**Pedestal rock breaker boom**

**Who needs it and why**
- We build primary crushing stations. Oversize rock blocks the crusher mouth, and clearing it stops the plant and puts people in danger.
- We want a pedestal rock breaker boom: a slewing arm with a breaking hammer, and its own power station, to supply with each station.
- Volume: 40 sets a year.

**What it must do**
- Work with the hammer upright on rock that lies 1 to 2 m above the floor, anywhere from 3.4 to 6 m from the slewing axis.
- Carry 1,500 kg beside its hammer with the arm fully stretched.
- Strike at least 300 blows a minute of at least 2 kJ.
- Swing half a turn in 25 s or less. Rock comes from all sides, so the operator must not have to count turns.

**What it must fit**
- Arm mounting: 36 bolts M24 on a 950 mm circle, 3.2 m above the floor. Some customers already have a pedestal with this pattern.
- Our own pedestal: a floor plot of 2.1 x 2.1 m. The site pours concrete there anyway, and may pour more inside the plot.
- Supply: 400 V, 50 Hz, for a 37 kW motor.
- Site crane: no single lift above 5 t.

**Conditions and safety**
- Outdoors, in rain and stone dust, two shifts a day.
- The load stays up if a hose bursts.
- The operator walks about freely, up to 50 m away, with a clear view of the rock.
- If the operator's unit fails, the arm can still be moved out of the crusher.
- Emergency stop to ISO 13850.

**Cost**
- Works cost of at most €85,000 a set, with hammer and power station, without site work.

---

**What the stretched arm weighs on each joint**

1. **Load case.** Stretched out, the tool tip is 8.7 m from the boom's foot pin. The payload gives 1,500 kg x 9.81 x 8.7 m = 128 kNm there. A hammer of about 950 kg adds some 70 kNm and the arm itself about as much, so lifting takes about 268 kNm. The same sum gives about 95 kNm at the elbow and 35 kNm at the hammer's wrist. The tipping moment at the slewing axis is about 260 kNm.

**Reaching both near and far with an upright hammer**

2. **Link lengths.** The boom is 4,770 mm between pins and the dipper 2,300 mm. The dipper swings from 56° outward to 59° inward. With the hammer upright, that covers about 3.0 to 6.6 m over the heights asked for.

3. **A bent boom.** A straight boom is simpler to weld. With the same lift base pins and the lift eyes on its centre line, though, the cylinders' lever falls to 0.22 m at the lowest position. The bend raises the eyes by 860 mm and keeps the lever between 0.59 and 0.84 m.

4. **Lift and dipper cylinders.** Two lift cylinders of 125 mm bore push with 2 x 245 kN at 200 bar: 491 kN x 0.587 m = 288 kNm. The dipper's 145 mm cylinder raises the stretched arm by pulling, with 320 kN at 315 bar: x 0.315 m = 101 kNm. Their stroke ends are the arm's stops.

5. **A linkage at the wrist.** The hammer tilts through 150°. A rod pinned straight to its bracket would keep only cos 75° = 26% of its best lever at the ends. Two side links and an H-link keep at least 0.125 m. The 120 mm cylinder pushes with 288 kN at 255 bar, and so gives 36 kNm there. At the outward end it pulls with 217 kN at 315 bar on 0.168 m, also 36 kNm.

**Turning without an end**

6. **Slewing ring and rotary union.** A post swung by cylinders costs less, but it has end stops. A ball slewing ring with inner teeth turns for ever. Oil and signals rise through a four-way union with a slip ring in its middle.

7. **Slew drive.** An 80 cm³ motor works through 25:1 and then 83/14 teeth, 148:1 in all. At 200 bar and 80% efficiency that is 30 kNm; 18 L/min gives 9°/s. With some 190,000 kg m² stretched out, the arm reaches speed in about 1 s. At the relief's 37.5 kNm the teeth carry 37.5 / 0.415 m = 90 kN, so the pinion is case-hardened.

**Standing on a small plot**

8. **Four straight legs.** Splayed legs would leave the plot. Legs of 150 x 150 x 8 mm stand 1,550 mm apart. On the diagonal, 260 kNm / 2.19 m = 119 kN pulls at one leg; less its share of the weight, about 25 kN is left for each of four M24 anchors. Diagonal girders under the stand's top lead the moment to the legs.

9. **The site's concrete braces it.** Alone, the legs have a side stiffness of about 7.8 kN/mm. Under 5.5 t that sways at 6 Hz, and the hammer beats at 5.8 Hz. A pier poured between the legs is therefore a condition of use.

**Strength at forty sets a year**

10. **Welded plate boxes.** Cast steel arms would need patterns that 40 sets don't repay. Boom and dipper are boxes of S355 plate. At its bend the boom is about 620 mm deep between flanges of 320 x 20 mm, with 15 mm sides. The moment there is about 175 kNm, over 5.8 million mm³: 30 MPa at rest. The rest is reserve for shocks and weld fatigue. The hammer's case is a box too, with 15 mm walls front and back. When the operator levers with the tool, the tilt cylinder at its 280 bar relief gives up to 317 kN x 0.33 m = 104 kNm, or 55 kN at the point, 1.88 m from the wrist. The lower guide pads then press on a wall with 55 kN x 1.48 / 0.66 = 124 kN. Bare, the wall would be bent at some 390 MPa and yield. Two ribs stand across it behind each of these pads: 8.1 kNm over 38,000 mm³ is about 215 MPa. One more rib backs the upper pad. The five weigh 12 kg and add less than half a percent to the load on any joint.

11. **A fork at the elbow.** The dipper sits between two prongs, each a 15 mm side with a 40 mm doubler. The flanges run out along them in horns, so that they don't end abruptly where the box opens.

**Keeping dust out of the pivots**

12. **Pins and bushes.** The pins are 70 and 80 mm thick, in hardened 42CrMo4. The arm's links turn on them in bronze bushes behind dust seals, and the cylinders in sealed spherical eyes. A pump greases the foot pin, the ball race, the slew mesh and the lift rod eyes. A pan with a face seal closes the gear room from below.

**Everything from 37 kW**

13. **One regulated pump.** The pump gives 71 cm³ x 1,470 rpm = 104 L/min. A fixed pump at the 345 bar cut-off would need 60 kW. A load-sensing, constant-power pump gives full flow up to about 195 bar and less above it. The hammer takes 100 L/min at 150 bar, 25 kW. Its 350 blows of 2.5 kJ need 14.6 kW of that.

**When a hose or the radio fails**

14. **Holding and stopping.** Over-centre valves sit on the cylinder barrels, so a burst hose doesn't drop the arm. The operator steers by radio and by eye; leaving out position sensors serves the cost aim. A key switch selects the radio, a wired control or local working with the valve bank's hand levers. The levers sit about 4.5 m above the floor, so with them alone a dead radio unit would leave the arm in the crusher until the site brought a platform. The wired control plugs in under the cabinet and moves the arm slowly through the valve driver. The cabinet stands 1.7 m from the slewing axis; with 15 m of cable, less 1.6 m for its drop and rise, the operator can stand about 15 m from the axis, and the arm reaches 8.5 m. Every stop button drops the motor contactors and the valve supply, except that the radio unit's and the wired control's are each in the circuit only while that control is selected. Either of the two is locked away while it isn't selected, so that nobody trusts its dead button. The wired control has a case for this; the model shows only its socket.

15. **Lines.** On the arm, steel tubes run along the boom's back and the dipper's sides, and hoses bridge the joints. Toward the valve bank, neighbouring tubes end 90 mm apart, to leave room for a spanner. Hoses at the hammer and the tilt cylinder have live swivels.

**Making**
- Plates: laser cut, bevelled where they butt, bent or rolled, welded.
- Stand and station frames: sawn sections.
- Bosses: turned, then welded in.
- Ring seats: faced after welding, because weld shrinkage would distort the ring.
- Pins and tool: turned, hardened, ground.
- Bought: cylinders, slewing ring, slew drive, union, valves, hammer cell, pump, cabinet.

**Assembly and service**
1. Anchor the stand; bolt on the base, then the grease pan and the ring.
2. Bolt on the turret, raise the union from below, and lower the slew drive into mesh.
3. Pin the lift cylinders and the boom, then the dipper, its cylinder, the tilt cylinder and the links. Shims set the end play of the fork joints.
4. Lower the padded hammer cell into its case, bolt on the bracket and pin it to the arm.
5. Set down the station, connect hoses and cables, flush and test.
- The tool comes out after two retainers. The union comes down through the stand with the turret in place, if the pier stops about 2 m above the floor.

**Check against the brief**
- Upright work from 3.4 to 6 m: met, about 3.0 to 6.6 m.
- 1,500 kg stretched out: to be tested. By calculation, with each cylinder's least torque over its travel, only 7, 6 and 3% are to spare at lift, dipper and tilt, before friction. Friction can use that up; the pressure then rises toward the port reliefs, 250 bar at the lift and 345 at dipper and tilt, which pull here. There 34, 16 and 14% are to spare, but the pump cuts off at 345 bar too, so dipper and tilt slow to a stop before they have all of it. The friction must be worked out before release, and larger bores chosen if it leaves too little.
- Blows: 350 a minute of 2.5 kJ, to be tested.
- Half a turn: met, about 21 s.
- Endless slewing: met.
- Mounting: met, 36 M24 on 950 mm at 3.2 m. A customer's own pedestal must also be open in the middle, 690 mm wide.
- Plot: met, 1.85 m over the shoes and about 1.9 m with the lines.
- Supply: met, 400 V and 37 kW.
- Crane: met by estimate. The boom unit is about 4.5 t, of 7.75 t in all, and goes up in parts, as under assembly. The hammer of about 0.95 t must be lifted apart: in one lift the two would be about 5.45 t.
- Rain and dust: to be tested.
- Two shifts a day: not shown. The fatigue life of welds and pins under the hammer's blows has yet to be calculated, and whatever falls short made stronger.
- Hose burst: valves fitted, to be tested.
- Radio at 50 m: to be tested.
- Moving without the radio: to be tested. The wired control works the valves from the ground, up to about 15 m from the slewing axis, and the arm reaches 8.5 m. If the valve driver fails too, the hand levers take a platform or lift from the site.
- ISO 13850: to be tested.
- Cost: not costed. Prices of the bought units, steel and shop hours must first be added up against the €85,000. Plate boxes, bought units and steering by eye serve it.

Weak spots, all of which must be put right before release:
- The stand depends on the pier. The pier's size, its hold on the legs and the sway that remains are still to be settled, and the site needs them as a drawing.
- The remaining pivots are greased by hand, and some lie high up. The pump must feed the high ones too, and its further outlets and lines that follow the joints have to be worked out; filling its pot still takes a railed work platform.
- At relief pressure the foot pin's bending is calculated at up to 580 MPa, and its grease outlet lies in that zone. The pin must be thicker and undrilled, with its bushes fed by the pump through the boss around them, and needs an overload test. Its size, and a grease line that follows the boom's foot between the cheeks, have to be worked out.

None of these changes is in the model yet: it leaves out the pier, and still has the hand-greased high pivots and the drilled foot pin.

design.py (build123d, millimetres) builds the pieces and their assembly, and ends with product, the parts list, where each made piece names the folder of its shop programs. Its other words: bodies: what moves as one, the first standing still; joins: how the copies of a body hold; joints: a tree, each at 0 in the pose drawn; loops: pins that close a linkage; couples: gears, screws, belts and cables; order: each copy with the way it comes from, and how far; show: about six seconds of the product at work; stands: false if it is held, hung or bolted down; mounted: what a wall, door or bench holds; beside: lies by the product; yearly: how many are made in a year; spec: the ratings, loads, sizes and flows of such a product; drives: what moves each axis; tools: tool points with their payload; unit: two parts of one bought reducer or screw; harnesses: wires and cables with their ends, holds and runs, cut to length. Part 1 of 5:

FILE: design.py
"""Pedestal rock breaker boom: slewing base, bent boom, dipper and hydraulic hammer on a steel stand, with its power station.

Each link is drawn in a frame of its own: the origin on its pivot, X and Y in the plane of the arm, Z across it toward the near side.
A corner is (x, y), or (x, y, radius) if it is rounded.
"""
import math
from collections import namedtuple

from build123d import *


LEAD_IN, WELD_GAP, JIG_PLAY = 1, 0.1, 0.3
SEAM_LAND, SEAM_ANGLE = 1.5, 55  # root face and slope of the double V at a butt seam, which is tacked tight and back-gouged

# Stand; the site's concrete pier, cast between the legs, braces it against sway and is left out
STAND, STAND_HEIGHT, STAND_TOP_T, STAND_TOP_INSET = 1740, 2960, 15, 15
BEAM_H, BEAM_W, BEAM_WALL = 200, 80, 8
CROSS_T, CROSS_TIP, CROSS_WAIST, GIRDER_T, HAND_HOLE = 15, 150, 400, 20, 480  # diagonal girders take the tipping moment to the legs
LEG, LEG_WALL, LEG_AT = 150, 8, 775
LEG_CAP, LEG_CAP_T = 180, 12
SHOE, SHOE_T, ANCHOR_PITCH, ANCHOR_HOLE = 300, 25, 220, 26  # for M24 anchors
GUSSET, GUSSET_T, GUSSET_SNIPE, GUSSET_AT = 250, 10, 35, 820
RISER_D, RISER_WALL = 762, 20
BRIDGE, BRIDGE_GAP, BRIDGE_T, BRIDGES_Z = (80, 30), (40, 16), 10, (900, 1400, 1900)  # for the ties of hoses and mains cable
CONDUIT_Z = 55
BEAM_Z = STAND_HEIGHT - STAND_TOP_T - BEAM_H
FRAME_IN = STAND / 2 - BEAM_W
GIRDER_L, GIRDER_H = FRAME_IN * math.sqrt(2) - (GIRDER_T + RISER_D) / 2 - WELD_GAP, BEAM_H - CROSS_T
LEG_LENGTH = BEAM_Z - LEG_CAP_T - SHOE_T

# Base
BASE_Z = 3200
FLANGE_D, FLANGE_BORE, FLANGE_T, BASE_CIRCLE, BASE_BOLTS = 1020, 690, 40, 950, 36
STUB_W, STUB_GAP, UNION_BOLTS, UNION_FOOT_T = 200, 320, (60, 230), 16
CARRIER, CARRIER_T, CARRIER_BOLTS = (200, 420), 15, (140, 370)  # unbolted, it lets the rotary union down through the stand
DRUM_D, DRUM_H, DRUM_WALL = 864, 205, 30
INLET_TURN, INLET_Z, INLETS = -45, 100, (-105, -35, 35, 105)
WINDOW_ANGLE, WINDOW_H, WINDOW_R = 40, 120, 20  # for hoses and spanner
RING_SEAT_D, RING_SEAT_BORE, RING_SEAT_T = 1030, 790, 45
SEAT_STOCK, RING_PILOT_PLAY, STUB_PILOT = 5, 0.2, 687  # seats are faced so deep after welding, and the land left beside them is the pilot
CLAMP_HOLE, RIM_HOLES, EAR_W, EAR_GAP, EAR_HOLES = 6.6, (1014, 6), 120, 600, (60, 640)  # they hold the rings for facing
LEDGE_BORE, LEDGE_UP, LEDGE_T, PAN_D, PAN_T, PAN_BOLTS, PAN_DRAIN = 720, 6, 10, 786, 4, (754, 12), (300, 0)  # a grease pan closes the gear room below
PAN_WALL_D, PAN_WALL_T, PAN_WALL_GAP, V_RING = 324, 5, 5, (15, 13, 20)  # its wall stands round the union, and seals against the deck

# Slewing ring 013.40.1000 with its pinion
RING_D, RING_H, RING_STEP, BALL_CIRCLE, BALL_D, BALLS = 1122, 90, 10, 1000, 40, 60
INNER_RING_D, OUTER_CIRCLE, INNER_CIRCLE, RING_BOLTS, RING_SINK = 994, 1078, 922, 36, 22
MODULE, RING_TEETH, PINION_TEETH, SHIFT, BACKLASH = 10, 83, 14, 0.5, 0.4
PINION_W, PINION_DROP = 80, 137
SPLINES, SPLINE_BORE, SPLINE_D, SPLINE_W = 8, 62, 72, 12  # ISO 14, 8 x 62 x 72
PINION_CAP_D, PINION_CAP_T = 84, 12
DRIVE_X = MODULE * (RING_TEETH - PINION_TEETH) / 2
DRIVE_SPIGOT, DRIVE_SPIGOT_L, DRIVE_FLANGE_D, DRIVE_FLANGE_T, DRIVE_CIRCLE, DRIVE_BOLTS = 200, 46, 326, 30, 290, 12
DRIVE_SEAT_D, DRIVE_SINK = 330, 3  # its seat is spot-faced into the deck
MESH_OUTLET_R = 78  # grease leaves the drive's underside over the teeth in mesh
SUN_D, ANNULUS_D, STAGE_Z = 45, 180, (170, 255)  # two stages of 18, 27 and 72 teeth, module 2.5
STAGE_RATIO, PLANET_R = 1 + ANNULUS_D / SUN_D, (SUN_D + ANNULUS_D) / 4
PLANET_D = (ANNULUS_D - SUN_D) / 2 - 0.5
RING_Z = BASE_Z + FLANGE_T + DRUM_H + RING_SEAT_T

# Turret, from the middle of the deck's top
DECK_D, DECK_T, DECK_RECESS, UNION_HOLE = 1140, 50, 4, 180
DECK_Z = RING_Z + RING_STEP + RING_H - DECK_RECESS + DECK_T
DECK_THREAD, DECK_PILOT = 34, (17.5, 38)  # the outer ring's holes are blind, and tapped from below
KEY_HOLE_ANGLE, TOOTH_SIGHT_X = 78, -422  # plugged holes that slew over the inner ring's screws and over its teeth
PLUG_D, PLUG_L, PLUG_WALL, PLUG_FLANGE, PLUG_TAB = 44, 10, 2, 54, (26, 5, 18)
FOOT, LIFT_BASE = (200, 800), (-380, 190)
CHEEK_IN, CHEEK_T = 170, 50
CHEEK_BEVEL = 16  # on both faces at the deck; the inner weld ends flush, clear of the slew drive
CHEEK = [(-475, 0), (450, 0), (450, 740, 60), (350, 1010, 110), (110, 1010, 130), (-40, 750, 400), (-245, 285, 40), (-475, 285, 94)]
OUTER_LUG_FOOT = ((-220, 0), (-465, 0))
SLING_HOLE_AT, SLING_HOLE = (230, 945), 50
RIB, RIB_T, RIBS_AT = [(0, 0), (240, 0), (240, 40), (40, 650), (0, 650)], 20, (180, 290)
WEB, TIE, WEB_T = ((-210, 0), (10, 460)), ((360, 750), (360, 940)), 20
SHELF_X, SHELF_Z, SHELF_W, SHELF_T, SHELF_WINDOW = (500, 860), 740, 580, 12, (70, 480)
SHELF_ARM = [(340, 620), (450, 620), (850, 700), (850, SHELF_Z - SHELF_T), (340, SHELF_Z - SHELF_T)]
SHELF_BOLTS = [(370, 655), (415, 695)]
VALVE_X, VALVE_BOLTS = 670, (190, 480)
FORK, FORK_T, FORK_SLOT, FORK_BOLTS = (230, 290), 12, 158, (120, 240)  # drives the union's spindle and lets it float 4 each way
SPLITTER, SPLITTER_UP, SPLITTER_BOLTS = (90, 310, 65), 135, (-20, 20)
GREASER, GREASER_BOLTS = (40, 500), (-95, 95)
LINE_BRIDGES = [(20, 725), (385, 260)]  # on the near cheek, for the ties of the grease lines

# Boom, from the foot pin
BOOM, BOOM_DIP = 4770, 2
ELBOW = (-BOOM, 0)
BOOM_W, BOOM_SIDE_T, BOOM_FLANGE_T, BOOM_FLANGE_W, FOOT_R, FORK_R = 300, 15, 20, 320, 100, 80
CROWN, THROAT = (-2110, 1260, 835), (-2345, 605, 1315)
FLANGE_SHORT, TOP_HORN, BELLY_HORN, HORN_R = 80, 285, 245, 120  # the nose is an open fork, and each flange runs out along its prongs in two horns
HORN_IN, HORN_TIP, HORN_OUT, HORN_FLARE = 143, 163, 178, (380, 580, 400)  # their edges from the boom's middle; start, end and radius of the flare
BOOM_SEAMS, FOOT_SIDE_T = [((-225, 220), 68), ((-1260, 760), 62), ((-3165, 555), 101)], 20  # a point on each butt seam of the sides, and its slope
LIFT_EYE, DIPPER_BASE = (-2160, 860), (-2800, 1105)
BOOM_LUG = [(-2480, 0), (-2950, 0), (-2955, 12), (-2855, 42, 25)]  # x, and height above the boom's back
BAFFLES_AT, BAFFLE_T = [((-120, 50), 68), ((-1200, 600), 68), ((-2475, 1080), 102), ((-2925, 880), 110)], 12  # the last two bear the lugs' ends
LIFT_DOUBLER_D, LIFT_DOUBLER_T, LIFT_DOUBLER_BEVEL = 280, 12, 7
SIDE_BLOCK, SIDE_BLOCKS_AT = (30, 30, 15), [(-2375, y) for y in (685, 850, 1015)]  # tapped blocks for line clips, on the far side
NOSE_BAFFLE_ANGLE, FORK_BOSS_D = 98, 120
DOUBLER_T, DOUBLER_FULL, DOUBLER_BLEND, DOUBLER_TAIL, DOUBLER_BEVEL = 40, 500, 120, (690, 0, 50), 15  # as deep as the side, then tapered; from the elbow pin

# Dipper, from the elbow pin; it hangs plumb
DIPPER = 2300
WRIST, HEEL, TILT_BASE, GUIDE = (0, -DIPPER), (-215, 560), (-480, -360), (-25, -2000)
DIPPER_W, DIPPER_SIDE_T, DIPPER_FLANGE_T, DIPPER_FLANGE_W, NOSE_R = 240, 12, 15, 256, 75
DIPPER_BELLY, DIPPER_HEAD, DIPPER_BACK = [(80, -700, 60), (113, -22, 60), (-172, 445, 60)], (-300, 410), (-418, 30, 60)
DIPPER_BAFFLES_AT = [((-340, -450), 4), ((0, -2190), 4)]
DIPPER_SEAM, NOSE_SIDE_T = ((0, -1875), 0), 16
GREASE_BLOCK, GREASE_BLOCK_AT, GREASE_BLOCK_WAY = 35, (-520, -100), 23  # on the back, at y and z; a line goes on from it to the dipper rod's eye
HEEL_FOOT_Y, HEEL_BACK = (230, -450), [(-490, 50, 150), (-345, 490, 150)]

# Linkage
SIDE_LINK, H_LINK, LINK_T, LINK_EYES_R, LINK_W = 420, 390, 30, (62, 70), 72
H_LINK_IN, H_LINK_T, H_LINK_WEB = 65, 40, (150, 290)

# Pivots
BIG_PIN, SMALL_PIN, PIN_PLAY, PIN_LEAD = 80, 70, 0.2, 3
SPIGOT_D, SPIGOT_L, SHOULDER_R, PIN_NIPPLE_D, NIPPLE_D, NIPPLE_DEPTH = 50, 20, 0.8, 16, 10, 10
GREASE_STEP, GREASE_BORE, GREASE_BORE_L, GREASE_CROSS = 14.5, 8, 80, 5
BUSH_WALL, BUSH_PRESS, SEAL_W, BUSH_SINK = 5, 0.09, 5, 8  # ISO 4379 bushes
LARGE_BUSH_L, BUSH_L = 90, 80
BUSH_GROOVE, FEED_GROOVE = (6, 1.5), 1
SQUEEZE = 0.8  # seals are drawn so far into what they press on
BOSS_D = {BIG_PIN: 140, SMALL_PIN: 120}
COLLAR_L, POST_D = 25, 40
FLAG_R, FLAG_END_R, FLAG_REACH, FLAG_T = 52, 24, 105, 12
FLAG_ANGLE = {"foot": -10, "lift": -80, "dipper base": 15, "heel": -45, "tilt base": 85, "elbow": 10}
LUG_T, LUG_R, EYE_GAP, EYE_W = 30, 85, 84, 81
SHIM_GAP, SHIM_T, SHIM_SINK, SHIM_RIM, SHIM_PLAY = 2, 4, 2.5, 18, 0.3  # each thrust washer is bonded into a recess of its boss
FORK_PROUD, FORK_SHIM_T = 2, 2  # a fork's bosses are welded against a spacer on a mandrel; shims are picked at assembly to leave 1 of end play
NOSE_HALF = 135
END_COLLAR_D, END_COLLAR_L, CROSS_HOLE = 110, 40, 16.5
LOCK_ANGLE, LOCK_Z, LOCK_DEPTH = 45, 185, 6  # a bolt in the cross tube locks the lift pin, on its neutral axis
FORK_IN = BOOM_W / 2 - BOOM_SIDE_T
FOOT_SIDE_IN, NOSE_SIDE_IN = (BOOM_W - BOOM_SIDE_T - FOOT_SIDE_T) / 2, (DIPPER_W - DIPPER_SIDE_T - NOSE_SIDE_T) / 2
FORK_OUT = BOOM_W / 2 + DOUBLER_T + COLLAR_L
CHEEK_OUT = CHEEK_IN + CHEEK_T
LIFT_Z, LIFT_OUT = CHEEK_OUT + EYE_GAP / 2, CHEEK_OUT + EYE_GAP
LUG_OUT = EYE_GAP / 2 + LUG_T
NOSE_OUT = NOSE_HALF + SHIM_GAP
FOOT_FACE, ELBOW_FACE = (inside - FORK_PROUD - FORK_SHIM_T for inside in (CHEEK_IN, FORK_IN))
KNEE_BOSS_L = NOSE_HALF - EYE_GAP / 2

# Cylinders; front and saddle are measured from the base pin, shown is the rod that stays outside, and nipple is the angle of the rod eye's from the axis.
# Their stroke ends are the arm's stops: with dipper and tilt both at theirs, the tool's point stays over 80 clear of the boom.
Eye = namedtuple("Eye", "pin race outside")
BIG_EYE, SMALL_EYE = Eye(BIG_PIN, 120, 160), Eye(SMALL_PIN, 105, 140)
Ram = namedtuple("Ram", "bore rod tube foot head closed stroke front saddle shown nipple")
LIFT_RAM = Ram(125, 80, 146, BIG_EYE, BIG_EYE, 1655, 1200, 1505, 570, 10, 90)
DIPPER_RAM = Ram(145, 90, 165, SMALL_EYE, SMALL_EYE, 1724, 1015, 1450, 330, 10, 90)
TILT_RAM = Ram(120, 75, 140, SMALL_EYE, BIG_EYE, 1338, 675, 1200, 420, 20, -90)
RAM_CAP, RAM_FLOOR, PISTON_L, GLAND_CAP, GLAND_NOSE, GLAND_SCREWS, GLAND_THREAD = 105, 130, 75, 55, 22, 10, 26
ROD_SEALS, PISTON_SEALS, RAM_SEAL_W, SEAL_DEPTH, ROD_THREAD = (-70, -45, -14), (8, 32, 56), 10, 6, 52
SADDLE_WALL, FEED_PIPE_OUT, FEED_BLOCK_OUT, HOLDING_SCREWS, SADDLE_THREAD = 15, 14, 27, [(0, -12), (0, 12)], 15
TWIN_VALVE, WIDE_VALVE, SINGLE_VALVE = (80, 80, 48), (80, 100, 48), (50, 50, 118)

# Hammer, from the wrist pin
HAMMER_LEAN, LINK_PIN, TOOL_X = 3, (-310, -30), -165
JOINT_Y, JOINT_T, JOINT_X, JOINT_W, JOINT_WASHER = -215, 25, (-350, 80), 490, (44, 25, 4)
JOINT_BOLTS = [(x, z) for x in (-315, -195, -75, 45) for z in (-210, 210)]
BRACKET_T, BRACKET_R, BRACKET_BOSS_D = 25, 76, 110
BRACKET_IN = NOSE_OUT + FORK_SHIM_T + FORK_PROUD
BRACKET_OUT = BRACKET_IN + BRACKET_T
BRACKET = [(-335, JOINT_Y + JOINT_T), (62, JOINT_Y + JOINT_T), (62, 0), (-20, 72), (-165, 20, 300), (-300, 44), (-335, -30)]
BRACKET_HOLES = [(-110, -10), (-200, -20)]  # they hold the cheek for milling, and lie under the strap
JOINT_RIBS_X, BACK_RIBS_Z, JOINT_RIB_T = (-255, -135, -15), (-110, 110), 12
JOINT_RIB_W, BRACKET_RIB_H, CASE_RIB_H = 48, 85, 170
CASE_IN, CASE_SIDE_T, CASE_WALL_T, CASE_LAND = 150, 20, 15, 5
CASE_TOP, CASE_BOTTOM, CASE_BACK = JOINT_Y - JOINT_T, -1395, -300
CASE_FRONT = [(-30, CASE_BOTTOM), (-30, -995, 50), (55, -880, 65), (55, CASE_TOP)]
CASE_WINDOWS = [(-375, 170, 150), (-640, 190, 180)]  # height, length, width
CASE_SLOT, CASE_PLUG = ((-30, -640), 140, 34), (-60, -420)
SOLE, SOLE_T, SOLE_HOLE = (330, 390), 40, 125
WEAR_H, WEAR_T, WEAR_NOTCH = 105, 10, 35
CELL, CELL_Y = (220, 280), (-1365, -940, -500, -290)  # front head, middle body and back head
TIE_BOLTS, TIE_BOLT_D, TIE_BOLT_L, TOOL_BUSH_L, UPPER_BUSH_Y = (160, 216), 30, 760, 100, -1190
PISTON_D, PISTON_Y = (100, 115, 106, 92), (-820, -750, -700, -670, -470)  # nose, collars, waist and tail, and their steps at the moment of the blow
BLOW, OVERTRAVEL, CUSHION_PLAY = 70, 25, 0.6  # past the blow the piston follows the tool, and its collar shuts an oil cushion
SUPPLY_Y, PILOT_Y, VENT_Y, UPPER_Y, RETURN_Y, GALLERY_H, GALLERY_D = -819, -751, -719, -595, -565, 18, (130, 70)  # round piston and spool
HAMMER_PORT_AT, OIL_WAY, PILOT_WAY, OIL_SLOT = (200, 60, -620), 22, 12, 48
SPOOL_X, SPOOL_D, SPOOL_Y = 150, (44, 56, 48), (-830, -755, -602, -545)  # tail, body and stem
SPOOL_BORE, SPOOL_HOLE, SPOOL_PLAY, SPOOL_TRAVEL, NECK_THREAD = 34, 14, 0.06, 40, (64, 2, 40)
PAD, PAD_T, PAD_SINK, PADS_Y = 120, 16, 5.5, (-1060, -400)
NARROW_PAD, NARROW_PAD_AT, PAD_STOP, PAD_STOP_T = (90, 40), (116, -345), (100, 55), 25  # beside the accumulator
PAD_RIB, PAD_RIB_T = (50, 130, 20), 20  # height, half the crest's length, and height at the ends
PAD_RIBS = [(1, -1105), (1, -1040), (3, -1105), (3, -1040), (3, -445)]  # quarter (1 is the front, 3 the back) and height; they back the walls where the pads press
TOOL_BUSH_D, TOOL_NIPPLE_Y, TOOL_GREASE_X = 130, UPPER_BUSH_Y + TOOL_BUSH_L / 2, -94
TOOL_BUSHES_Y, BUSH_PIN_AT, BUSH_PIN_UP = (CELL_Y[0], UPPER_BUSH_Y), 68, 25  # both tool bushes go in from below, and a spring pin lies in the groove of each
SEAL_CARRIER, CELL_PRESS = (125, 80), 0.02  # it stands on a shoulder against the gas; carrier and tool bushes are a light press fit
TOP_BUFFER_D, LOW_BUFFER, BUFFER_SEAT, BUFFER_PRELOAD = 160, (220, 150), 10, 4
TOOL_D, TOOL_TIP, TOOL_L, TOOL_POINT = 105, -1880, 800, (16, 190)
TOOL_NECK, TOOL_CONE, TOOL_NECK_R, THRUST_RING = (85, 60), 30, 25, (88, 30)  # the coned shoulder leads the tool in, and takes the thrust
THRUST_EDGE_R = TOOL_NECK_R + 1  # the thrust ring's edge clears the neck's blend, so that the cones seat
RETAINER_Y, RETAINER_AT, RETAINER_D, TOOL_FLOAT, TOOL_FLAT = -1235, 63, 40, 50, (84, 110)
TOOL_HANG, TOOL_FLAT_R = 3, 25  # the retainers bed in the hollow of the flats' run-outs
STOP_PIN_AT, STOP_PIN_D, STOP_PIN_L, STOP_PIN_SLOT = 70, 16, 200, (70, 30)
TOOL_FLAT_TOP = RETAINER_Y + TOOL_FLAT_R - TOOL_TIP - TOOL_HANG

# Tubes and hoses. Tubes are seamless to EN 10305-4: 20 x 3.5 and 25 x 4.5 bear 370 bar pulsating, and the hammer's 30 x 3 bears 230.
# Hoses are compact, to ISO 18752 for 350 bar; DN6 may be bent to a radius of 50, DN12 to 90, DN19 to 120 and DN25 to 150.
# Ports are to ISO 6149. A cone is the thread, pitch and thread length of a 24 degree joint to ISO 8434-1, with its nut's flats and height.
Cone24 = namedtuple("Cone24", "thread pitch length flats height")
S8, S16, S20 = Cone24(16, 1.5, 12, 19, 17), Cone24(24, 1.5, 14, 30, 20), Cone24(30, 2, 16, 36, 24)
S25, S30 = Cone24(36, 2, 18, 46, 27), Cone24(42, 2, 20, 50, 29)
OilLine = namedtuple("OilLine", "name hose tube wall thread pitch stud hexagon hexagon_h ferrule length hose_cone tube_cone")
DN6 = OilLine("DN6", 13, 8, 2, 14, 1.5, 11, 19, 8, 28, 60, S8, S8)
DN12 = OilLine("DN12", 22, 20, 3.5, 22, 1.5, 14, 27, 12, 40, 80, S16, S20)
DN19 = OilLine("DN19", 29, 25, 4.5, 27, 2, 16, 32, 13, 48, 96, S20, S25)
DN25 = OilLine("DN25", 36, 30, 3, 33, 2, 18, 46, 15, 58, 112, S30, S30)
NUT_GAP, LONG_ADAPTOR, ELBOW_AT, ELBOW_ANGLE, ELBOW_R = 3, 28, 68, 45, 40  # the long adaptor brings its hexagon out of the hammer's case
TUBE_BEND, SWIVEL_WALL = 90, 5
DIPPER_LINE_Z, TILT_LINE_Z, HAMMER_LINE_Z, SPLAY = 22.5, 90, 135, 80
CLAMP_Z, CLAMP_L, CLAMP_W, CLAMP_H, CLAMP_PAD_W, CLAMP_PAD_T, COVER_T = 112.5, 30, 80, 20, 80, 20, 5  # DIN 3015-3, group 4
CLAMP_GAP = 1  # the halves stay apart, so that the bolt squeezes the tubes
TUBE_UP = CLAMP_PAD_T + CLAMP_H
TILT_GROOVE, HAMMER_GROOVE = (TILT_LINE_Z - CLAMP_Z, DN12), (HAMMER_LINE_Z - CLAMP_Z, DN25)
DIPPER_GROOVES = (-DIPPER_LINE_Z, DN19), (DIPPER_LINE_Z, DN19)
REAR_CLAMPS_X, FRONT_CLAMPS_X = (-1020, -1700), (-3130, -3830)
TUBE_START_X, TUBE_RISE, TUBE_TAIL, TUBE_STAGGER = -860, 60, 130, 90  # neighbouring tubes end apart, so that a spanner goes round each nut
TUBE_SPLAY_X, TUBE_NOSE, DIPPER_TUBE_END = -4160, [(-4400, 330), (-4640, 290)], -1880
TILT_TAIL, HAMMER_TAIL = (-65, -70, 0), (-80, -50, 25)
TUBE_POST_X, TUBE_POST, TUBE_POST_L = -4585, (20, 40), 150
TUBE_POST_OUT = (BOOM_W + TUBE_POST[1]) / 2 + DOUBLER_T - CLAMP_Z - SPLAY
SIDE_TUBE = [(-130, -800), (-265, -825), (-205, -1270), (-130, -1450)]
SIDE_CLAMP_ALONG, STOP_VALVE, STOP_SOCKET, STOP_BOLTS, VALVE_PAD = 230, (80, 84, 53), 20, (-30, 30), (40, 104, 15)

# Power station, from the middle of the frame's front edge on the floor
STATION_AT, STATION_L, STATION_W = (-780, -1410), 1500, 780
SKID, SKID_WALL, POST, RAIL, FRAME_WALL, POST_TOP, MID_RAIL_Y, MID_RAIL_Z = 80, 4, 60, 40, 3, 1250, 348, 520
ROOF_X, ROOF_HALF, ROOF_T, RIDGE_Z, RIDGE_R, ROOF_PITCH, ROOF_LIP = (-220, 1630), 465, 3, 1585, 6, 35, 30
RAFTER_T, RAFTER_DEPTH, HOIST_LUG, HOIST_HOLE, ROOF_SLOT, ROOF_BOLT_Y = 15, 100, (90, 105), 40, (124, 20), 300
ROOF_THREAD, ROOF_PILOT = 16, 22
TANK_X, TANK_W, TANK_TOP, TANK_T, TANK_R, LID_T = (600, 1430), 750, 700, 5, 8, 20  # 260 litres of oil at the middle of the sight glass
MANHOLE, MANHOLE_D, COVER_D, COVER_CIRCLE, COVER_BOLTS = (980, 390), 300, 400, 360, 12
MANHOLE_RING_T, GASKET_T, TANK_COVER_T = 15, 4, 6
COVER_Z = MANHOLE_RING_T + GASKET_T - SQUEEZE
SIGHT, SIGHT_PITCH = (1290, 520), 127
OUTLET, OUTLET_D, OUTLET_L = (1290, 122), 18, 20
MOTOR_AT, MOTOR_CIRCLE, MOTOR_PILOT, BELL_HOLE, BELL_DEPTH, BELL_FLANGE_T = (1200, 0), 350, 300, 305, 250, 20  # IEC 200 B5
PUMP_BOLTS, PUMP_PILOT, PUMP_SHAFT, PUMP_KEY = [(0, -90.5), (0, 90.5)], 127, 31.75, 7.94  # SAE C, two bolts
PUMP, REGULATOR, STRAINER_L = (180, 140, 260), (50, 40, 110), 110
COOLER_AT, COOLER_BOLTS = (710, 110), (170, 400)
COWL_R, COWL_L, FAN_R, FAN_MOTOR_R, GUARD_WIRE, GUARD_GAP = 185, 70, 178, 65, 4, 8  # the fan's finger guard is to ISO 13857
MANIFOLD_AT, MANIFOLD_BOLTS, MANIFOLD_PITCH, MANIFOLD_HOLE = (1080, -300), (200, 80), 80, 66
RETURN_AT, RETURN_BOLTS, RETURN_HOLE = (1360, 265), (110, 110), 115
FILLER_AT, SWITCH_AT, DRAIN_AT = (1340, -300), (860, -190), (650, -200)
CABINET, CABINET_Z, DOOR_T = (240, 780, 770), 520, 20
CABINET_BOLTS_Z, SOCKET_HOLE = (620, 1160), 26  # the bolts sit inside the posts
LAMPS, SELECTOR = [(-235, 1175), (-155, 1175), (-75, 1175)], (-155, 1100)
STOP_BUTTON, RED_BUTTONS, GREEN_BUTTON = (-235, 1020), [(-155, 1020), (-75, 1020), (-110, 945)], (-200, 945)
KEY_SWITCH = (-CABINET[1] / 2, 1100, 110), (-1, 0, 0)  # radio, wired or local working, in the far wall
LOCAL_STOP_AT, LOCAL_STOP_BOX, BUTTON_HOLE = (0, 222, 120), (70, 70, 60), 22  # beside the valve bank's levers
DOOR_LOCKS, FOOT_T = [(330, 1130), (330, 660)], 10
EARTH_Z, EARTH_LUG_T, EARTH_WASHER_T, EARTH_THREAD = 380, 1.5, 0.8, 17
RECEIVER_AT, RECEIVER, AERIAL_AT, AERIAL_HOLE, AERIAL_L = (-200, 770), (230, 170, 80), (-200, CABINET_Z, 110), 12, 170
REMOTE_AT, REMOTE, REMOTE_TOP_H, REMOTE_PANEL, STICKS_X = (-2130, -1450), (255, 170, 100), 70, 25, (-55, 55)

CLEAR = {8: 9, 10: 11, 12: 13.5, 16: 17.5, 20: 22, 24: 26}  # ISO 273 clearance holes
HEXAGON = {8: (13, 5.3, 6.8), 10: (16, 6.4, 8.4), 12: (18, 7.5, 10.8), 16: (24, 10, 14.8), 20: (30, 12.5, 18), 24: (36, 15, 21.5)}  # flats, head, nut
UP, DOWN = (Align.CENTER, Align.CENTER, Align.MIN), (Align.CENTER, Align.CENTER, Align.MAX)


def flat(corner):
    return Vector(*tuple(corner)[:2])


def way(a, b):
    return (flat(b) - flat(a)).normalized()


def left_of(a, b):
    return Vector(0, 0, 1).cross(way(a, b))


def span(a, b):
    return (flat(b) - flat(a)).length


def heading(a, b):
    return math.degrees(math.atan2(way(a, b).Y, way(a, b).X))


def polar(start, length, angle):
    return (start[0] + length * math.cos(math.radians(angle)), start[1] + length * math.sin(math.radians(angle)))


def swung(point, angle, pivot=(0, 0)):
    return polar(pivot, span((0, 0), point), heading((0, 0), point) + angle)


def touch(point, centre, radius, side):
    """Where a line from the point touches the circle; side 1 lies anticlockwise of the point."""
    return polar(centre, radius, heading(centre, point) + side * math.degrees(math.acos(radius / span(centre, point))))


def at_x(a, b, x):
    return (x, a[1] + (b[1] - a[1]) * (x - a[0]) / (b[0] - a[0]))


def at_y(a, b, y):
    return (a[0] + (b[0] - a[0]) * (y - a[1]) / (b[1] - a[1]), y)


def shifted(path, by):
    """An open row of corners, moved to its left."""
    out = []
    for i, corner in enumerate(path):
        before = left_of(*path[max(i - 1, 0):][:2])
        after = left_of(*path[min(i, len(path) - 2):][:2])
        point = flat(corner) + (before + after) * (by / (1 + before.dot(after)))
        out.append((point.X, point.Y, *[r - by * math.copysign(1, before.cross(after).Z) for r in corner[2:]]))
    return out


def rounded(points, radii, closed=False):
    """Straights through the points, with an arc at each that has a radius."""
    ends, edges = [], []
    for i, (point, radius) in enumerate(zip(points, radii)):
        if not radius:
            ends.append((point, point))
            continue
        back, on = (points[i - 1] - point).normalized(), (points[(i + 1) % len(points)] - point).normalized()
        half = math.acos(back.dot(on)) / 2
        ends.append((point + back * (radius / math.tan(half)), point + on * (radius / math.tan(half))))
        middle = point + (back + on).normalized() * (radius / math.sin(half) - radius)
        edges.append(Edge.make_three_point_arc(ends[-1][0], middle, ends[-1][1]))
    edges += [Edge.make_line(a[1], b[0]) for a, b in zip(ends, ends[1:] + ends[:closed])]
    return Wire.combine(edges)[0]


def outline(corners):
    face = Face(rounded([flat(c) for c in corners], [sum(c[2:]) for c in corners], closed=True))
    return face if face.normal_at().Z > 0 else -face


def grid(pitch, centre=(0, 0)):
    return [(centre[0] + i * pitch[0] / 2, centre[1] + j * pitch[1] / 2) for i in (-1, 1) for j in (-1, 1)]


def circle_of(diameter, count, centre=(0, 0)):
    return [polar(centre, diameter / 2, (k + 0.5) * 360 / count) for k in range(count)]


def aim(point, direction):
    return Location(Plane(origin=point, z_dir=direction))


def knee(hammer_angle):
    """The pin that the side links, the H-link and the tilt rod share, in the dipper's frame."""
    pin = swung(LINK_PIN, hammer_angle, WRIST)
    reach = span(GUIDE, pin)
    return polar(GUIDE, SIDE_LINK, heading(GUIDE, pin) - math.degrees(math.acos((SIDE_LINK**2 + reach**2 - H_LINK**2) / (2 * SIDE_LINK * reach))))


# The side plates' edges, each running so that its flange lies to the left
TOP_EDGE = [touch(CROWN, ELBOW, FORK_R, 1), CROWN, touch(CROWN, (0, 0), FOOT_R, -1)]
BELLY_EDGE = [touch(THROAT, (0, 0), FOOT_R, 1), THROAT, touch(THROAT, ELBOW, FORK_R, -1)]
BOOM_TOP = shifted([polar(TOP_EDGE[0], FLANGE_SHORT, heading(TOP_EDGE[0], CROWN)), *TOP_EDGE[1:]], WELD_GAP)
BOOM_BELLY = shifted([*BELLY_EDGE[:2], polar(BELLY_EDGE[2], FLANGE_SHORT, heading(BELLY_EDGE[2], THROAT))], WELD_GAP)
BOOM_BACK = shifted(BOOM_TOP, BOOM_FLANGE_T)
FORK_ANGLE, FORK_TAPER = ((heading(TOP_EDGE[0], CROWN) + side * heading(BELLY_EDGE[2], THROAT)) / 2 for side in (1, -1))
BACK_EDGE = [touch(DIPPER_BACK, WRIST, NOSE_R, 1), DIPPER_BACK, DIPPER_HEAD]
UNDER_EDGE = [DIPPER_HEAD, *DIPPER_BELLY[::-1], touch(DIPPER_BELLY[0], WRIST, NOSE_R, -1)]
DIPPER_OUTER, DIPPER_INNER = shifted(BACK_EDGE, WELD_GAP), shifted(UNDER_EDGE, WELD_GAP)


def baffle_line(corners, point, angle):
    """The ends of the plate that stands through the point at that slope and just reaches both flanges of a box."""
    box = Rot(0, 0, -angle) * Pos(-flat(point)) * outline(corners)
    faces = [sorted(v.X for v in (box & Edge.make_line((-BOOM, y), (BOOM, y))).vertices()) for y in (0, BAFFLE_T)]
    return polar(point, max(ends[0] for ends in faces), angle), polar(point, min(ends[-1] for ends in faces), angle)


BOOM_BOX, DIPPER_BOX = [*TOP_EDGE, *BELLY_EDGE], [*BACK_EDGE, *UNDER_EDGE[1:]]
NOSE_BAFFLE_AT = polar(BOOM_BELLY[2], BELLY_HORN + 2.5 * BAFFLE_T, heading(BELLY_EDGE[2], THROAT)), NOSE_BAFFLE_ANGLE
BOOM_BAFFLES = [baffle_line(BOOM_BOX, *place) for place in (*BAFFLES_AT, NOSE_BAFFLE_AT)]
DIPPER_BAFFLES = [baffle_line(DIPPER_BOX, *place) for place in DIPPER_BAFFLES_AT]
# The seams of each side plate, each running so that the plate lies to its left
BACKWARD = [(point, angle + 180) for point, angle in (*BOOM_SEAMS, DIPPER_SEAM)]
SEAMS = {"Boom foot side": [BACKWARD[0]], "Boom rear side": [BOOM_SEAMS[0], BACKWARD[1]], "Boom side": [BOOM_SEAMS[1], BACKWARD[2]],
         "Boom front side": [BOOM_SEAMS[2]], "Dipper side": [DIPPER_SEAM], "Dipper nose side": [BACKWARD[3]]}
# The holes in the boom's sides that are bevelled on both faces, so that their bosses are welded through
BOSS_SEATS = {"Boom side": (LIFT_EYE, BOSS_D[BIG_PIN] + JIG_PLAY), "Boom front side": (ELBOW, FORK_BOSS_D + 2 * WELD_GAP)}
DECK_HOLES = [*[polar((0, 0), INNER_CIRCLE / 2, side * KEY_HOLE_ANGLE) for side in (1, -1)], (TOOTH_SIGHT_X, 0)]
PAN_Z = RING_Z - RING_SEAT_T + LEDGE_UP + LEDGE_T
KNEE = knee(HAMMER_LEAN)
# A pin's outlet is where its grease comes out, from its middle toward its flag. The knee pin is bent most in its middle, and is left undrilled
Pin = namedtuple("Pin", "diameter length collar outlet", defaults=(0, 0))
PINS = {"Foot pin": Pin(BIG_PIN, 2 * (CHEEK_OUT + COLLAR_L)), "Lift base pin": Pin(BIG_PIN, CHEEK_T + EYE_GAP + LUG_T, outlet=(CHEEK_T - LUG_T) / 2),
        "Elbow pin": Pin(BIG_PIN, 2 * FORK_OUT), "Cylinder pin": Pin(SMALL_PIN, 2 * LUG_OUT), "Link pin": Pin(SMALL_PIN, 2 * (NOSE_OUT + LINK_T), END_COLLAR_L),
        "Knee pin": Pin(BIG_PIN, 2 * (NOSE_OUT + LINK_T), END_COLLAR_L, outlet=None), "Bracket pin": Pin(SMALL_PIN, 2 * (BRACKET_OUT + COLLAR_L))}
BLOCK_NIPPLES = [((Vector(out) + Vector(0, 0, 1)) * (GREASE_BLOCK / 2), Vector(out)) for out in ((1, 0, 0), (0, 1, 0))]
MESH_NIPPLE = (DRIVE_FLANGE_D / 2, 0, DRIVE_FLANGE_T / 2), (1, 0, 0)
RING_NIPPLES = [((*polar((0, 0), RING_D / 2, angle), RING_STEP + RING_H / 2), (*polar((0, 0), 1, angle), 0)) for angle in (20, 110, 200, 290)]
PAD_SEATS = [Rot(0, 0, 90 * k) * Pos(CELL[k % 2] / 2 - PAD_SINK, 0, y) * Rot(0, 90, 0) for y, first in zip(PADS_Y, (0, 1)) for k in range(first, 4)]
NARROW_PAD_SEATS = [Pos(CELL[0] / 2 - PAD_SINK, side * NARROW_PAD_AT[0], NARROW_PAD_AT[1]) * Rot(0, 90, 0) for side in (-1, 1)]
TOOL_NIPPLE = (-CELL[0] / 2, 0, TOOL_NIPPLE_Y), (-1, 0, 0)
KNEE_NIPPLE = (-BOSS_D[BIG_PIN] / 2, 0, KNEE_BOSS_L - BUSH_SINK - BUSH_L / 2), (-1, 0, 0)


def eye_nipple(ram):
    along, aside = polar((0, 0), 1, ram.nipple)
    return Vector(aside, 0, along) * (ram.head.outside / 2), Vector(aside, 0, along)


def lock_hole(diameter, z=LOCK_Z):
    return Vector(*polar((0, 0), diameter / 2, LOCK_ANGLE), z), Vector(polar((0, 0), 1, LOCK_ANGLE))


def valve_seats(ram):
    """Where the over-centre valves go on a barrel's saddle: on top of the dipper's, at either side of the others."""
    out = ram.tube / 2 + SADDLE_WALL
    if ram is DIPPER_RAM:
        return [Location(Plane((ram.tube / 2 + FEED_BLOCK_OUT, 0, ram.saddle), x_dir=(0, 0, 1), z_dir=(1, 0, 0)))]
    aside, along = (-25, (0, 0, 1)) if ram is LIFT_RAM else (0, (-1, 0, 0))
    return [Location(Plane((aside, side * out, ram.saddle), x_dir=along, z_dir=(0, side, 0))) for side in (-1, 1)]


def gland_screws(ram, z):
    return [(*point, z) for point in circle_of(ram.tube + 4, GLAND_SCREWS)]


def saddle_holes(ram):
    return [((seat * Pos(*point)).position, Plane(seat).z_dir) for seat in valve_seats(ram) for point in HOLDING_SCREWS]


def roof_z(y):
    return RIDGE_Z - abs(y) * math.tan(math.radians(ROOF_PITCH))


ROOF = [(-ROOF_HALF, roof_z(ROOF_HALF)), (0, RIDGE_Z, RIDGE_R), (ROOF_HALF, roof_z(ROOF_HALF))]
ROOF_SHEET = [(-ROOF_HALF, ROOF[0][1] - ROOF_LIP), *[(*corner[:2], RIDGE_R) for corner in ROOF], (ROOF_HALF, ROOF[2][1] - ROOF_LIP)]
ROOF_BOLTS = [(Vector(-ROOF_BOLT_Y, roof_z(ROOF_BOLT_Y)), left_of(*ROOF[:2])), (Vector(ROOF_BOLT_Y, roof_z(ROOF_BOLT_Y)), left_of(*ROOF[1:]))]
POSTS_X, POST_Y = (POST / 2, STATION_L - POST / 2), (STATION_W - POST) / 2
CABINET_BOLTS = [(y, z) for y in (-POST_Y, POST_Y) for z in CABINET_BOLTS_Z]
LID_BOLTS = [*grid(COOLER_BOLTS, COOLER_AT), *grid(MANIFOLD_BOLTS, MANIFOLD_AT), *grid(RETURN_BOLTS, RETURN_AT)]
TANK = [(-TANK_W / 2, TANK_TOP), (-TANK_W / 2, SKID, TANK_R + TANK_T), (TANK_W / 2, SKID, TANK_R + TANK_T), (TANK_W / 2, TANK_TOP)]


def boom_tube_route(z):
    """Points and bend radii of the tube that lies z from the middle of the boom's back."""
    front, crown, rear = shifted(BOOM_BACK, TUBE_UP)
    start = at_x(crown, rear, TUBE_START_X)
    stagger = way(crown, rear) * (TUBE_STAGGER if z in (TILT_LINE_Z, -DIPPER_LINE_Z, -HAMMER_LINE_Z) else 0)
    points = [Vector(*polar(start, TUBE_TAIL, heading(crown, rear) + TUBE_RISE), z) + stagger, Vector(*start, z) + stagger]
    if abs(z) <= DIPPER_LINE_Z:
        return [*points, Vector(*at_x(crown, rear, DIPPER_TUBE_END), z) + stagger], [0, TUBE_BEND, 0]
    side, tail = math.copysign(1, z), TILT_TAIL if abs(z) == TILT_LINE_Z else HAMMER_TAIL
    nose = [Vector(*p, z + side * SPLAY) for p in TUBE_NOSE]
    return ([*points, Vector(*crown[:2], z), Vector(*at_x(crown, front, TUBE_SPLAY_X), z), *nose, nose[-1] + Vector(*tail[:2], side * tail[2])],
            [0, TUBE_BEND, crown[2], TUBE_BEND, TUBE_BEND, TUBE_BEND, 0])


SIDE_TUBE_ROUTE = [flat(p) for p in SIDE_TUBE], [0, TUBE_BEND, TUBE_BEND, 0]

# Oil ports (ISO 6149) of the bought units, each in its unit's frame
Port = namedtuple("Port", "at out line")
VALVE_PORTS = {
    **{f"{name} {side}": Port((-20, sign * y, 120), (0, 0, 1), line) for side, sign in (("near", -1), ("far", 1))
       for name, y, line in (("dipper", 28, DN19), ("tilt", 82, DN12), ("hammer", 142, DN25))},
    "slew A": Port((20, -185, 120), (0, 0, 1), DN12), "slew B": Port((20, -230, 120), (0, 0, 1), DN12),
    "lift A": Port((0, -145, 0), (0, 0, -1), DN25), "lift B": Port((0, 145, 0), (0, 0, -1), DN25),
    "P": Port((0, -70, 0), (0, 0, -1), DN25), "T": Port((0, 70, 0), (0, 0, -1), DN25), "LS": Port((0, 205, 0), (0, 0, -1), DN6)}
STATOR_PORTS = {**{name: Port((110, y, INLET_Z), (1, 0, 0), line) for name, y, line in zip(("L", "P", "T"), INLETS, (DN12, DN25, DN25))},
                "LS": Port((110, INLETS[0], INLET_Z + 40), (1, 0, 0), DN6)}
UNION_H = DECK_Z + 50 - BASE_Z - FLANGE_T
SPINDLE_PORTS = {name: Port((x, y, UNION_H), (0, 0, 1), line) for name, x, y, line in (("P", 0, -45, DN25), ("T", 0, 45, DN25), ("L", 52, 0, DN12), ("LS", 50, 42, DN6))}
SLEW_PORTS = {"A": Port((80, 22, 530), (1, 0, 0), DN12), "B": Port((80, -22, 530), (1, 0, 0), DN12), "L": Port((-80, 0, 530), (-1, 0, 0), DN12)}
SPLITTER_PORTS = {
    "A": Port((SPLITTER[0] / 2, -110, 35), (1, 0, 0), DN25), "B": Port((SPLITTER[0] / 2, 110, 35), (1, 0, 0), DN25),
    **{f"{name} {side}": Port((-15, sign * y, SPLITTER[2]), (0, 0, 1), DN12) for side, sign in (("near", -1), ("far", 1)) for name, y in (("A", 134), ("B", 92))}}
HOLDING_PORTS = {"A": Port((-40, -21, 24), (-1, 0, 0), DN12), "B": Port((-40, 21, 24), (-1, 0, 0), DN12)}
DIPPER_PORTS = {"A": Port((-40, -28, 24), (-1, 0, 0), DN19), "B": Port((-40, 28, 24), (-1, 0, 0), DN19)}
TILT_PORT = Port((-25, 0, 95), (-1, 0, 0), DN12)
STOP_PORT = Port((STOP_VALVE[0] / 2, 0, TUBE_UP - VALVE_PAD[2]), (1, 0, 0), DN25)
HAMMER_PORTS = {side: Port((HAMMER_PORT_AT[0], sign * HAMMER_PORT_AT[1], HAMMER_PORT_AT[2]), (1, 0, 0), DN25)
                for side, sign in (("near", -1), ("far", 1))}  # pressure and return
PUMP_PORTS = {"out": Port((-40, -PUMP[1] / 2, -210), (0, -1, 0), DN25), "LS": Port((50, -100, -90), (0, -1, 0), DN6)}
MANIFOLD_PORTS = {"in": Port((-MANIFOLD_PITCH / 2, 0, 0), (0, 0, -1), DN25), "regulator": Port((MANIFOLD_PITCH / 2, 0, 0), (0, 0, -1), DN6),
                  "out": Port((-80, 0, 45), (-1, 0, 0), DN25), "tank": Port((-80, 0, 115), (-1, 0, 0), DN25), "LS": Port((-80, -42, 80), (-1, 0, 0), DN6)}
COOLER_PORTS = {"in": Port((-60, -200, 70), (-1, 0, 0), DN25), "bypass": Port((-60, -200, 420), (-1, 0, 0), DN25), "out": Port((60, 195, 420), (1, 0, 0), DN25)}
RETURN_PORT = Port((0, 0, 90), (0, 0, 1), DN25)
DRAIN_PORT = Port((*DRAIN_AT, LID_T), (0, 0, 1), DN12)

# Sockets, cable glands and grease outlets of the bought units
Socket = namedtuple("Socket", "at out by diameter length")
M12, M23, SMA, GREASE_OUTLET = ("M12 4", 14, 12), ("M23 16", 26, 20), ("SMA", 6, 9), ("fitting", 12, 12)
GLAND_20, GLAND_40, GLAND_63 = ("lead", 24, 22), ("lead", 46, 36), ("lead", 72, 45)
CABINET_SOCKETS = {
    "control": Socket((120, 680, 0), (0, 0, -1), *M23), "motor": Socket((-250, 1200, 0), (0, 0, -1), *GLAND_40),
    "fan": Socket((200, 1200, 0), (0, 0, -1), "M12 power 4", *M12[1:]), "switch": Socket((280, 1100, 0), (0, 0, -1), *M12),
    "unloader": Socket((230, 1100, 0), (0, 0, -1), *GLAND_20), "mains": Socket((280, CABINET_Z, 80), (0, -1, 0), *GLAND_63),
    "wired control": Socket((60, CABINET_Z, 110), (0, -1, 0), "M23 17", *M23[1:])}  # capped while it is not in use
EARTH_STUDS = [Socket((x, CABINET_Z, z), (0, -1, 0), "ring M8", 20, CLAMP_PAD_T) for x, z in ((-330, 50), (-330, 130))]
MOTOR_GLAND, FAN_GLAND = Socket((-85, 225, 250), (-1, 0, 0), *GLAND_40), Socket((180, -63, 230), (0, -1, 0), *GLAND_20)
STATOR_SOCKET, SPINDLE_SOCKET = Socket((110, INLETS[3], INLET_Z), (1, 0, 0), *M23), Socket((-52, 0, UNION_H), (0, 0, 1), *M23)
VALVE_SOCKETS = {"control": Socket((0, -205, 0), (0, 0, -1), *M23), "grease": Socket((-40, -260, 70), (0, -1, 0), *M12)}
GREASER_SOCKETS = {"supply": Socket((30, 85, 120), (0, 1, 0), *M12), "foot": Socket((-20, 85, 70), (0, 1, 0), *GREASE_OUTLET),
                   "ring": Socket((75, -50, 130), (1, 0, 0), *GREASE_OUTLET), "mesh": Socket((75, -10, 130), (1, 0, 0), *GREASE_OUTLET),
                   "near": Socket((-45, 85, 25), (0, 1, 0), *GREASE_OUTLET), "far": Socket((-25, 85, 25), (0, 1, 0), *GREASE_OUTLET)}
SWITCH_SOCKET, UNLOADER_SOCKET = Socket((0, 0, 50), (0, 0, 1), *M12), Socket((-45, 105, 147), (0, 0, 1), *M12)
RECEIVER_SOCKET, AERIAL_SOCKET = Socket((0, -0.3 * RECEIVER[1], 0.8 * RECEIVER[2]), (0, -1, 0), *SMA), Socket((0, 0, -6), (0, 0, -1), *SMA)


def mouth(socket):
    return Vector(socket.at) + Vector(socket.out) * socket.length


def drill(point, out, diameter, depth):
    """A flat-bottomed hole into the face that looks along out."""
    with Locations(aim(point, out)):
        Cylinder(diameter / 2, depth, align=DOWN, mode=Mode.SUBTRACT)


def through(points, diameter):
    with Locations(*points):
        Hole(diameter / 2)


def tap_ports(*ports):
    for port in ports:
        drill(port.at, port.out, port.line.thread, port.line.stud + 2)


def add_sockets(*sockets):
    for socket in sockets:
        with Locations(aim(socket.at, socket.out)):
            Cylinder(socket.diameter / 2, socket.length, align=UP)


def half_section(*points):
    """The face that is revolved about Z, from (radius, height) pairs."""
    return Plane.XZ * outline(points)


def band(path, thickness):
    return outline([*path, *shifted(path, thickness)[::-1]])


def teeth(count, inner, outer, thicken):
    """Involute teeth of 20 degrees between two radii; the first stands on +X."""
    pressure, pitch_r = math.radians(20), MODULE * count / 2
    base_r = pitch_r * math.cos(pressure)
    thickness = MODULE * (math.pi / 2 + 2 * SHIFT * math.tan(pressure)) + thicken

    def flank(radius, tooth, side):
        roll = math.acos(min(base_r / radius, 1))
        half = thickness / (2 * pitch_r) + math.tan(pressure) - pressure - math.tan(roll) + roll
        return polar((0, 0), radius, tooth * 360 / count + side * math.degrees(half))

    start = max(inner, base_r)
    radii = [start + (outer - start) * (k / 5) ** 1.5 for k in range(6)]
    edges = []
    for tooth in range(count):
        for side in (-1, 1):
            edges.append(Edge.make_spline([Vector(flank(r, tooth, side)) for r in radii]))
            if inner < start:
                edges.append(Edge.make_line(flank(inner, tooth, side), flank(start, tooth, side)))
        edges.append(Edge.make_three_point_arc(flank(outer, tooth, -1), polar((0, 0), outer, tooth * 360 / count), flank(outer, tooth, 1)))
        edges.append(Edge.make_three_point_arc(flank(inner, tooth, 1), polar((0, 0), inner, (tooth + 0.5) * 360 / count), flank(inner, tooth + 1, -1)))
    return Face(Wire.combine(edges)[0])


# Shapes that several pieces share

def make_plate(corners, thickness):
    with BuildPart() as plate:
        extrude(outline(corners), thickness)
    return plate.part


def make_slab(length, width, thickness):
    with BuildPart() as slab:
        Box(length, width, thickness, align=UP)
    return slab.part


def make_ring(outside, bore, length):
    with BuildPart() as ring:
        Cylinder(outside / 2, length, align=UP)
        Hole(bore / 2)
    return ring.part


def make_boss(outside, bore, length):
    with BuildPart() as boss:
        Cylinder(outside / 2, length, align=UP)
        Hole(bore / 2)
        chamfer(boss.edges().filter_by(GeomType.CIRCLE), LEAD_IN)
    return boss.part


def make_bushed_boss(pin, length, recesses=2):
    """Bored for bushes and dust seals, with a recess for a thrust washer in its upper end or in both."""
    with BuildPart() as boss:
        Cylinder(BOSS_D[pin] / 2, length, align=UP)
        Hole(pin / 2 + BUSH_WALL)
        for z, out in ((length, 1), (0, -1))[:recesses]:
            drill((0, 0, z), (0, 0, out), pin + 2 * SHIM_RIM, SHIM_SINK)
        rims = boss.edges().filter_by(GeomType.CIRCLE).group_by(SortBy.RADIUS)
        chamfer(rims[0] + rims[-1], LEAD_IN)
    return boss.part

def bevel_depth(thickness):
    return (thickness - SEAM_LAND) / 2


def bevel_edge(root, inward, thickness, depth, angle):
    """Bevels both faces of a plate along a straight edge."""
    slope = math.radians(angle)
    for z, up in ((depth, 1), (thickness - depth, -1)):
        split(bisect_by=Plane(root + Vector(0, 0, z), z_dir=inward * math.sin(slope) + Vector(0, 0, up * math.cos(slope))))


def bevel_hole(centre, diameter, z, up, depth):
    """The groove of 45 degrees that the weld round a boss fills."""
    with Locations(aim((*centre, z), (0, 0, up))):
        Cone(diameter / 2 - LEAD_IN, diameter / 2 + depth, depth + LEAD_IN, align=DOWN, mode=Mode.SUBTRACT)


def butt_seams(name, thickness):
    """Trims a side plate at its seams, and bevels it there."""
    for point, angle in SEAMS[name]:
        inward = Vector(polar((0, 0), 1, angle + 90))
        root = flat(point) + inward * (WELD_GAP / 2)
        split(bisect_by=Plane(root, z_dir=inward))
        bevel_edge(root, inward, thickness, bevel_depth(thickness), SEAM_ANGLE)


def grease_feed(diameter, z):
    """A groove round the outside of a bush or bearing, and a hole from it to the bore."""
    with Locations((0, 0, z - BUSH_GROOVE[0] / 2)):
        add(make_ring(diameter + 1, diameter - 2 * FEED_GROOVE, BUSH_GROOVE[0]), mode=Mode.SUBTRACT)
    drill((-diameter / 2, 0, z), (-1, 0, 0), GREASE_CROSS, diameter / 2)


def make_flange(path, thickness, width):
    with BuildPart() as flange:
        extrude(band(path, thickness), width / 2, both=True)
    return flange.part


def make_box_section(width, height, wall, length, mitred=False):
    """Hollow section along Z; a mitred one is longest on its +X side."""
    with BuildPart() as bar:
        with BuildSketch():
            RectangleRounded(width, height, 2 * wall)
            RectangleRounded(width - 2 * wall, height - 2 * wall, wall, mode=Mode.SUBTRACT)
        extrude(amount=length)
        if mitred:
            split(bisect_by=Plane((width / 2, 0, 0), z_dir=(1, 0, 1)))
            split(bisect_by=Plane((width / 2, 0, length), z_dir=(1, 0, -1)))
    return bar.part


def make_lug(pin, diameter, foot, flag_angle):
    """A cylinder lug; its foot runs clockwise about the pin."""
    with BuildPart() as lug:
        with BuildSketch():
            add(outline([*foot, touch(foot[-1], pin, LUG_R, -1), touch(foot[0], pin, LUG_R, 1)]))
            with Locations(pin):
                Circle(LUG_R)
        extrude(amount=LUG_T)
        through([pin], diameter)
        through([polar(pin, FLAG_REACH, flag_angle)], 16)
    return lug.part


def make_tube(line, points, radii):
    with BuildPart() as tube:
        with BuildSketch(Plane(points[0], z_dir=points[1] - points[0])):
            Circle(line.tube / 2)
            Circle(line.tube / 2 - line.wall, mode=Mode.SUBTRACT)
        sweep(path=rounded(points, radii))
    return tube.part


# Stand

def make_stand_shoe():
    with BuildPart() as shoe:
        with BuildSketch():
            RectangleRounded(SHOE, SHOE, SHOE_T)
        extrude(amount=SHOE_T)
        through(grid((ANCHOR_PITCH, ANCHOR_PITCH)), ANCHOR_HOLE)
    return shoe.part


def make_stand_leg():
    return make_box_section(LEG, LEG, LEG_WALL, LEG_LENGTH)


def make_leg_cap():
    return make_slab(LEG_CAP, LEG_CAP, LEG_CAP_T)


def make_stand_beam():
    with BuildPart() as beam:
        with BuildSketch():
            Rectangle(BEAM_W, BEAM_H, align=(Align.MIN, Align.CENTER))
            with Locations((BEAM_WALL, 0)):
                Rectangle(BEAM_W, BEAM_H - 2 * BEAM_WALL, align=(Align.MIN, Align.CENTER), mode=Mode.SUBTRACT)
        extrude(amount=STAND)
        split(bisect_by=Plane((BEAM_W, 0, 0), z_dir=(1, 0, 1)))
        split(bisect_by=Plane((BEAM_W, 0, STAND), z_dir=(1, 0, -1)))
    return beam.part


def make_stand_cross():
    """The lower flange of both diagonal girders; the stand's top is their upper one."""
    arm = [(CROSS_WAIST, 0, CROSS_WAIST), (FRAME_IN, FRAME_IN - CROSS_TIP), (FRAME_IN, FRAME_IN), (FRAME_IN - CROSS_TIP, FRAME_IN)]
    with BuildPart() as cross:
        extrude(outline([(*swung(corner, 90 * k), *corner[2:]) for k in range(4) for corner in arm]), CROSS_T)
        Hole(HAND_HOLE / 2)
    return cross.part


def make_girder_hub():
    return make_ring(RISER_D, RISER_D - 2 * RISER_WALL, GIRDER_H)


def make_girder_web():
    return make_slab(GIRDER_L, GIRDER_H, GIRDER_T)


def make_stand_gusset():
    snipe = GUSSET_SNIPE
    return make_plate([(snipe, 0), (GUSSET, 0), (GUSSET, -snipe), (snipe, -GUSSET), (0, -GUSSET), (0, -snipe)], GUSSET_T)


def make_tie_bridge():
    with BuildPart() as bridge:
        with BuildSketch():
            Rectangle(*BRIDGE, align=(Align.CENTER, Align.MIN))
            Rectangle(*BRIDGE_GAP, align=(Align.CENTER, Align.MIN), mode=Mode.SUBTRACT)
        extrude(amount=BRIDGE_T)
    return bridge.part


def make_stand_top():
    with BuildPart() as top:
        Box(STAND - 2 * STAND_TOP_INSET, STAND - 2 * STAND_TOP_INSET, STAND_TOP_T, align=UP)
        Hole(HAND_HOLE / 2)
    return top.part


def make_riser():
    return make_ring(RISER_D, RISER_D - 2 * RISER_WALL, BASE_Z - FLANGE_T - STAND_HEIGHT)


def stubbed_ring(width, gap, low, faced):
    """A flange with two stubs inward. Facing leaves them proud, and they centre in the bore of its mate."""
    with BuildSketch(mode=Mode.PRIVATE) as ring:
        Circle(FLANGE_D / 2)
        Circle(FLANGE_BORE / 2, mode=Mode.SUBTRACT)
        Rectangle(width, FLANGE_BORE + FLANGE_T)
        Rectangle(width, gap, mode=Mode.SUBTRACT)
        fillet(ring.vertices().filter_by_position(Axis.X, -width, width), FLANGE_T / 4)
    extrude(Pos(0, 0, low) * ring.sketch, FLANGE_T + SEAT_STOCK)
    revolve(half_section((STUB_PILOT / 2, faced), (FLANGE_D, faced), (FLANGE_D, faced + SEAT_STOCK), (STUB_PILOT / 2, faced + SEAT_STOCK)), Axis.Z, mode=Mode.SUBTRACT)


def make_stand_seat():
    with BuildPart() as seat:
        stubbed_ring(EAR_W, EAR_GAP, 0, FLANGE_T)
        through(circle_of(BASE_CIRCLE, BASE_BOLTS), 24)
        through(grid(EAR_HOLES), CLAMP_HOLE)
    return seat.part


# Base

def make_base_flange():
    with BuildPart() as flange:
        stubbed_ring(STUB_W, STUB_GAP, -SEAT_STOCK, -SEAT_STOCK)
        through(circle_of(BASE_CIRCLE, BASE_BOLTS), CLEAR[24])
        through(grid(CARRIER_BOLTS), 12)
        through(grid(EAR_HOLES), CLAMP_HOLE)
    return flange.part


def make_union_carrier():
    with BuildPart() as plate:
        with BuildSketch():
            RectangleRounded(*CARRIER, 2 * CARRIER_T)
        extrude(amount=CARRIER_T)
        through(grid(CARRIER_BOLTS), CLEAR[12])
        through(grid(UNION_BOLTS), 12)
    return plate.part


def make_base_drum():
    with BuildPart() as drum:
        Cylinder(DRUM_D / 2, DRUM_H, align=UP)
        Hole(DRUM_D / 2 - DRUM_WALL)
        for x in (DRUM_D / 2 - 3 * DRUM_WALL, DRUM_D / 2 + DRUM_WALL):  # cut before rolling, the window's sides end up radial
            with BuildSketch(Plane.YZ.offset(x)):
                with Locations((0, INLET_Z)):
                    RectangleRounded(2 * x * math.tan(math.radians(WINDOW_ANGLE / 2)), WINDOW_H, WINDOW_R)
        loft(ruled=True, mode=Mode.SUBTRACT)
    return drum.part


def make_ring_seat():
    with BuildPart() as seat:
        Cylinder(RING_SEAT_D / 2, RING_SEAT_T + SEAT_STOCK, align=UP)
        drill((0, 0, RING_SEAT_T + SEAT_STOCK), (0, 0, 1), INNER_RING_D, SEAT_STOCK)
        Hole(RING_SEAT_BORE / 2)
        through(circle_of(INNER_CIRCLE, RING_BOLTS), 20)
        through(circle_of(*RIM_HOLES), CLAMP_HOLE)
    return seat.part


def make_pan_ledge():
    with BuildPart() as ledge:
        add(make_ring(RING_SEAT_BORE - 2 * WELD_GAP, LEDGE_BORE, LEDGE_T))
        through(circle_of(*PAN_BOLTS), 8)
    return ledge.part
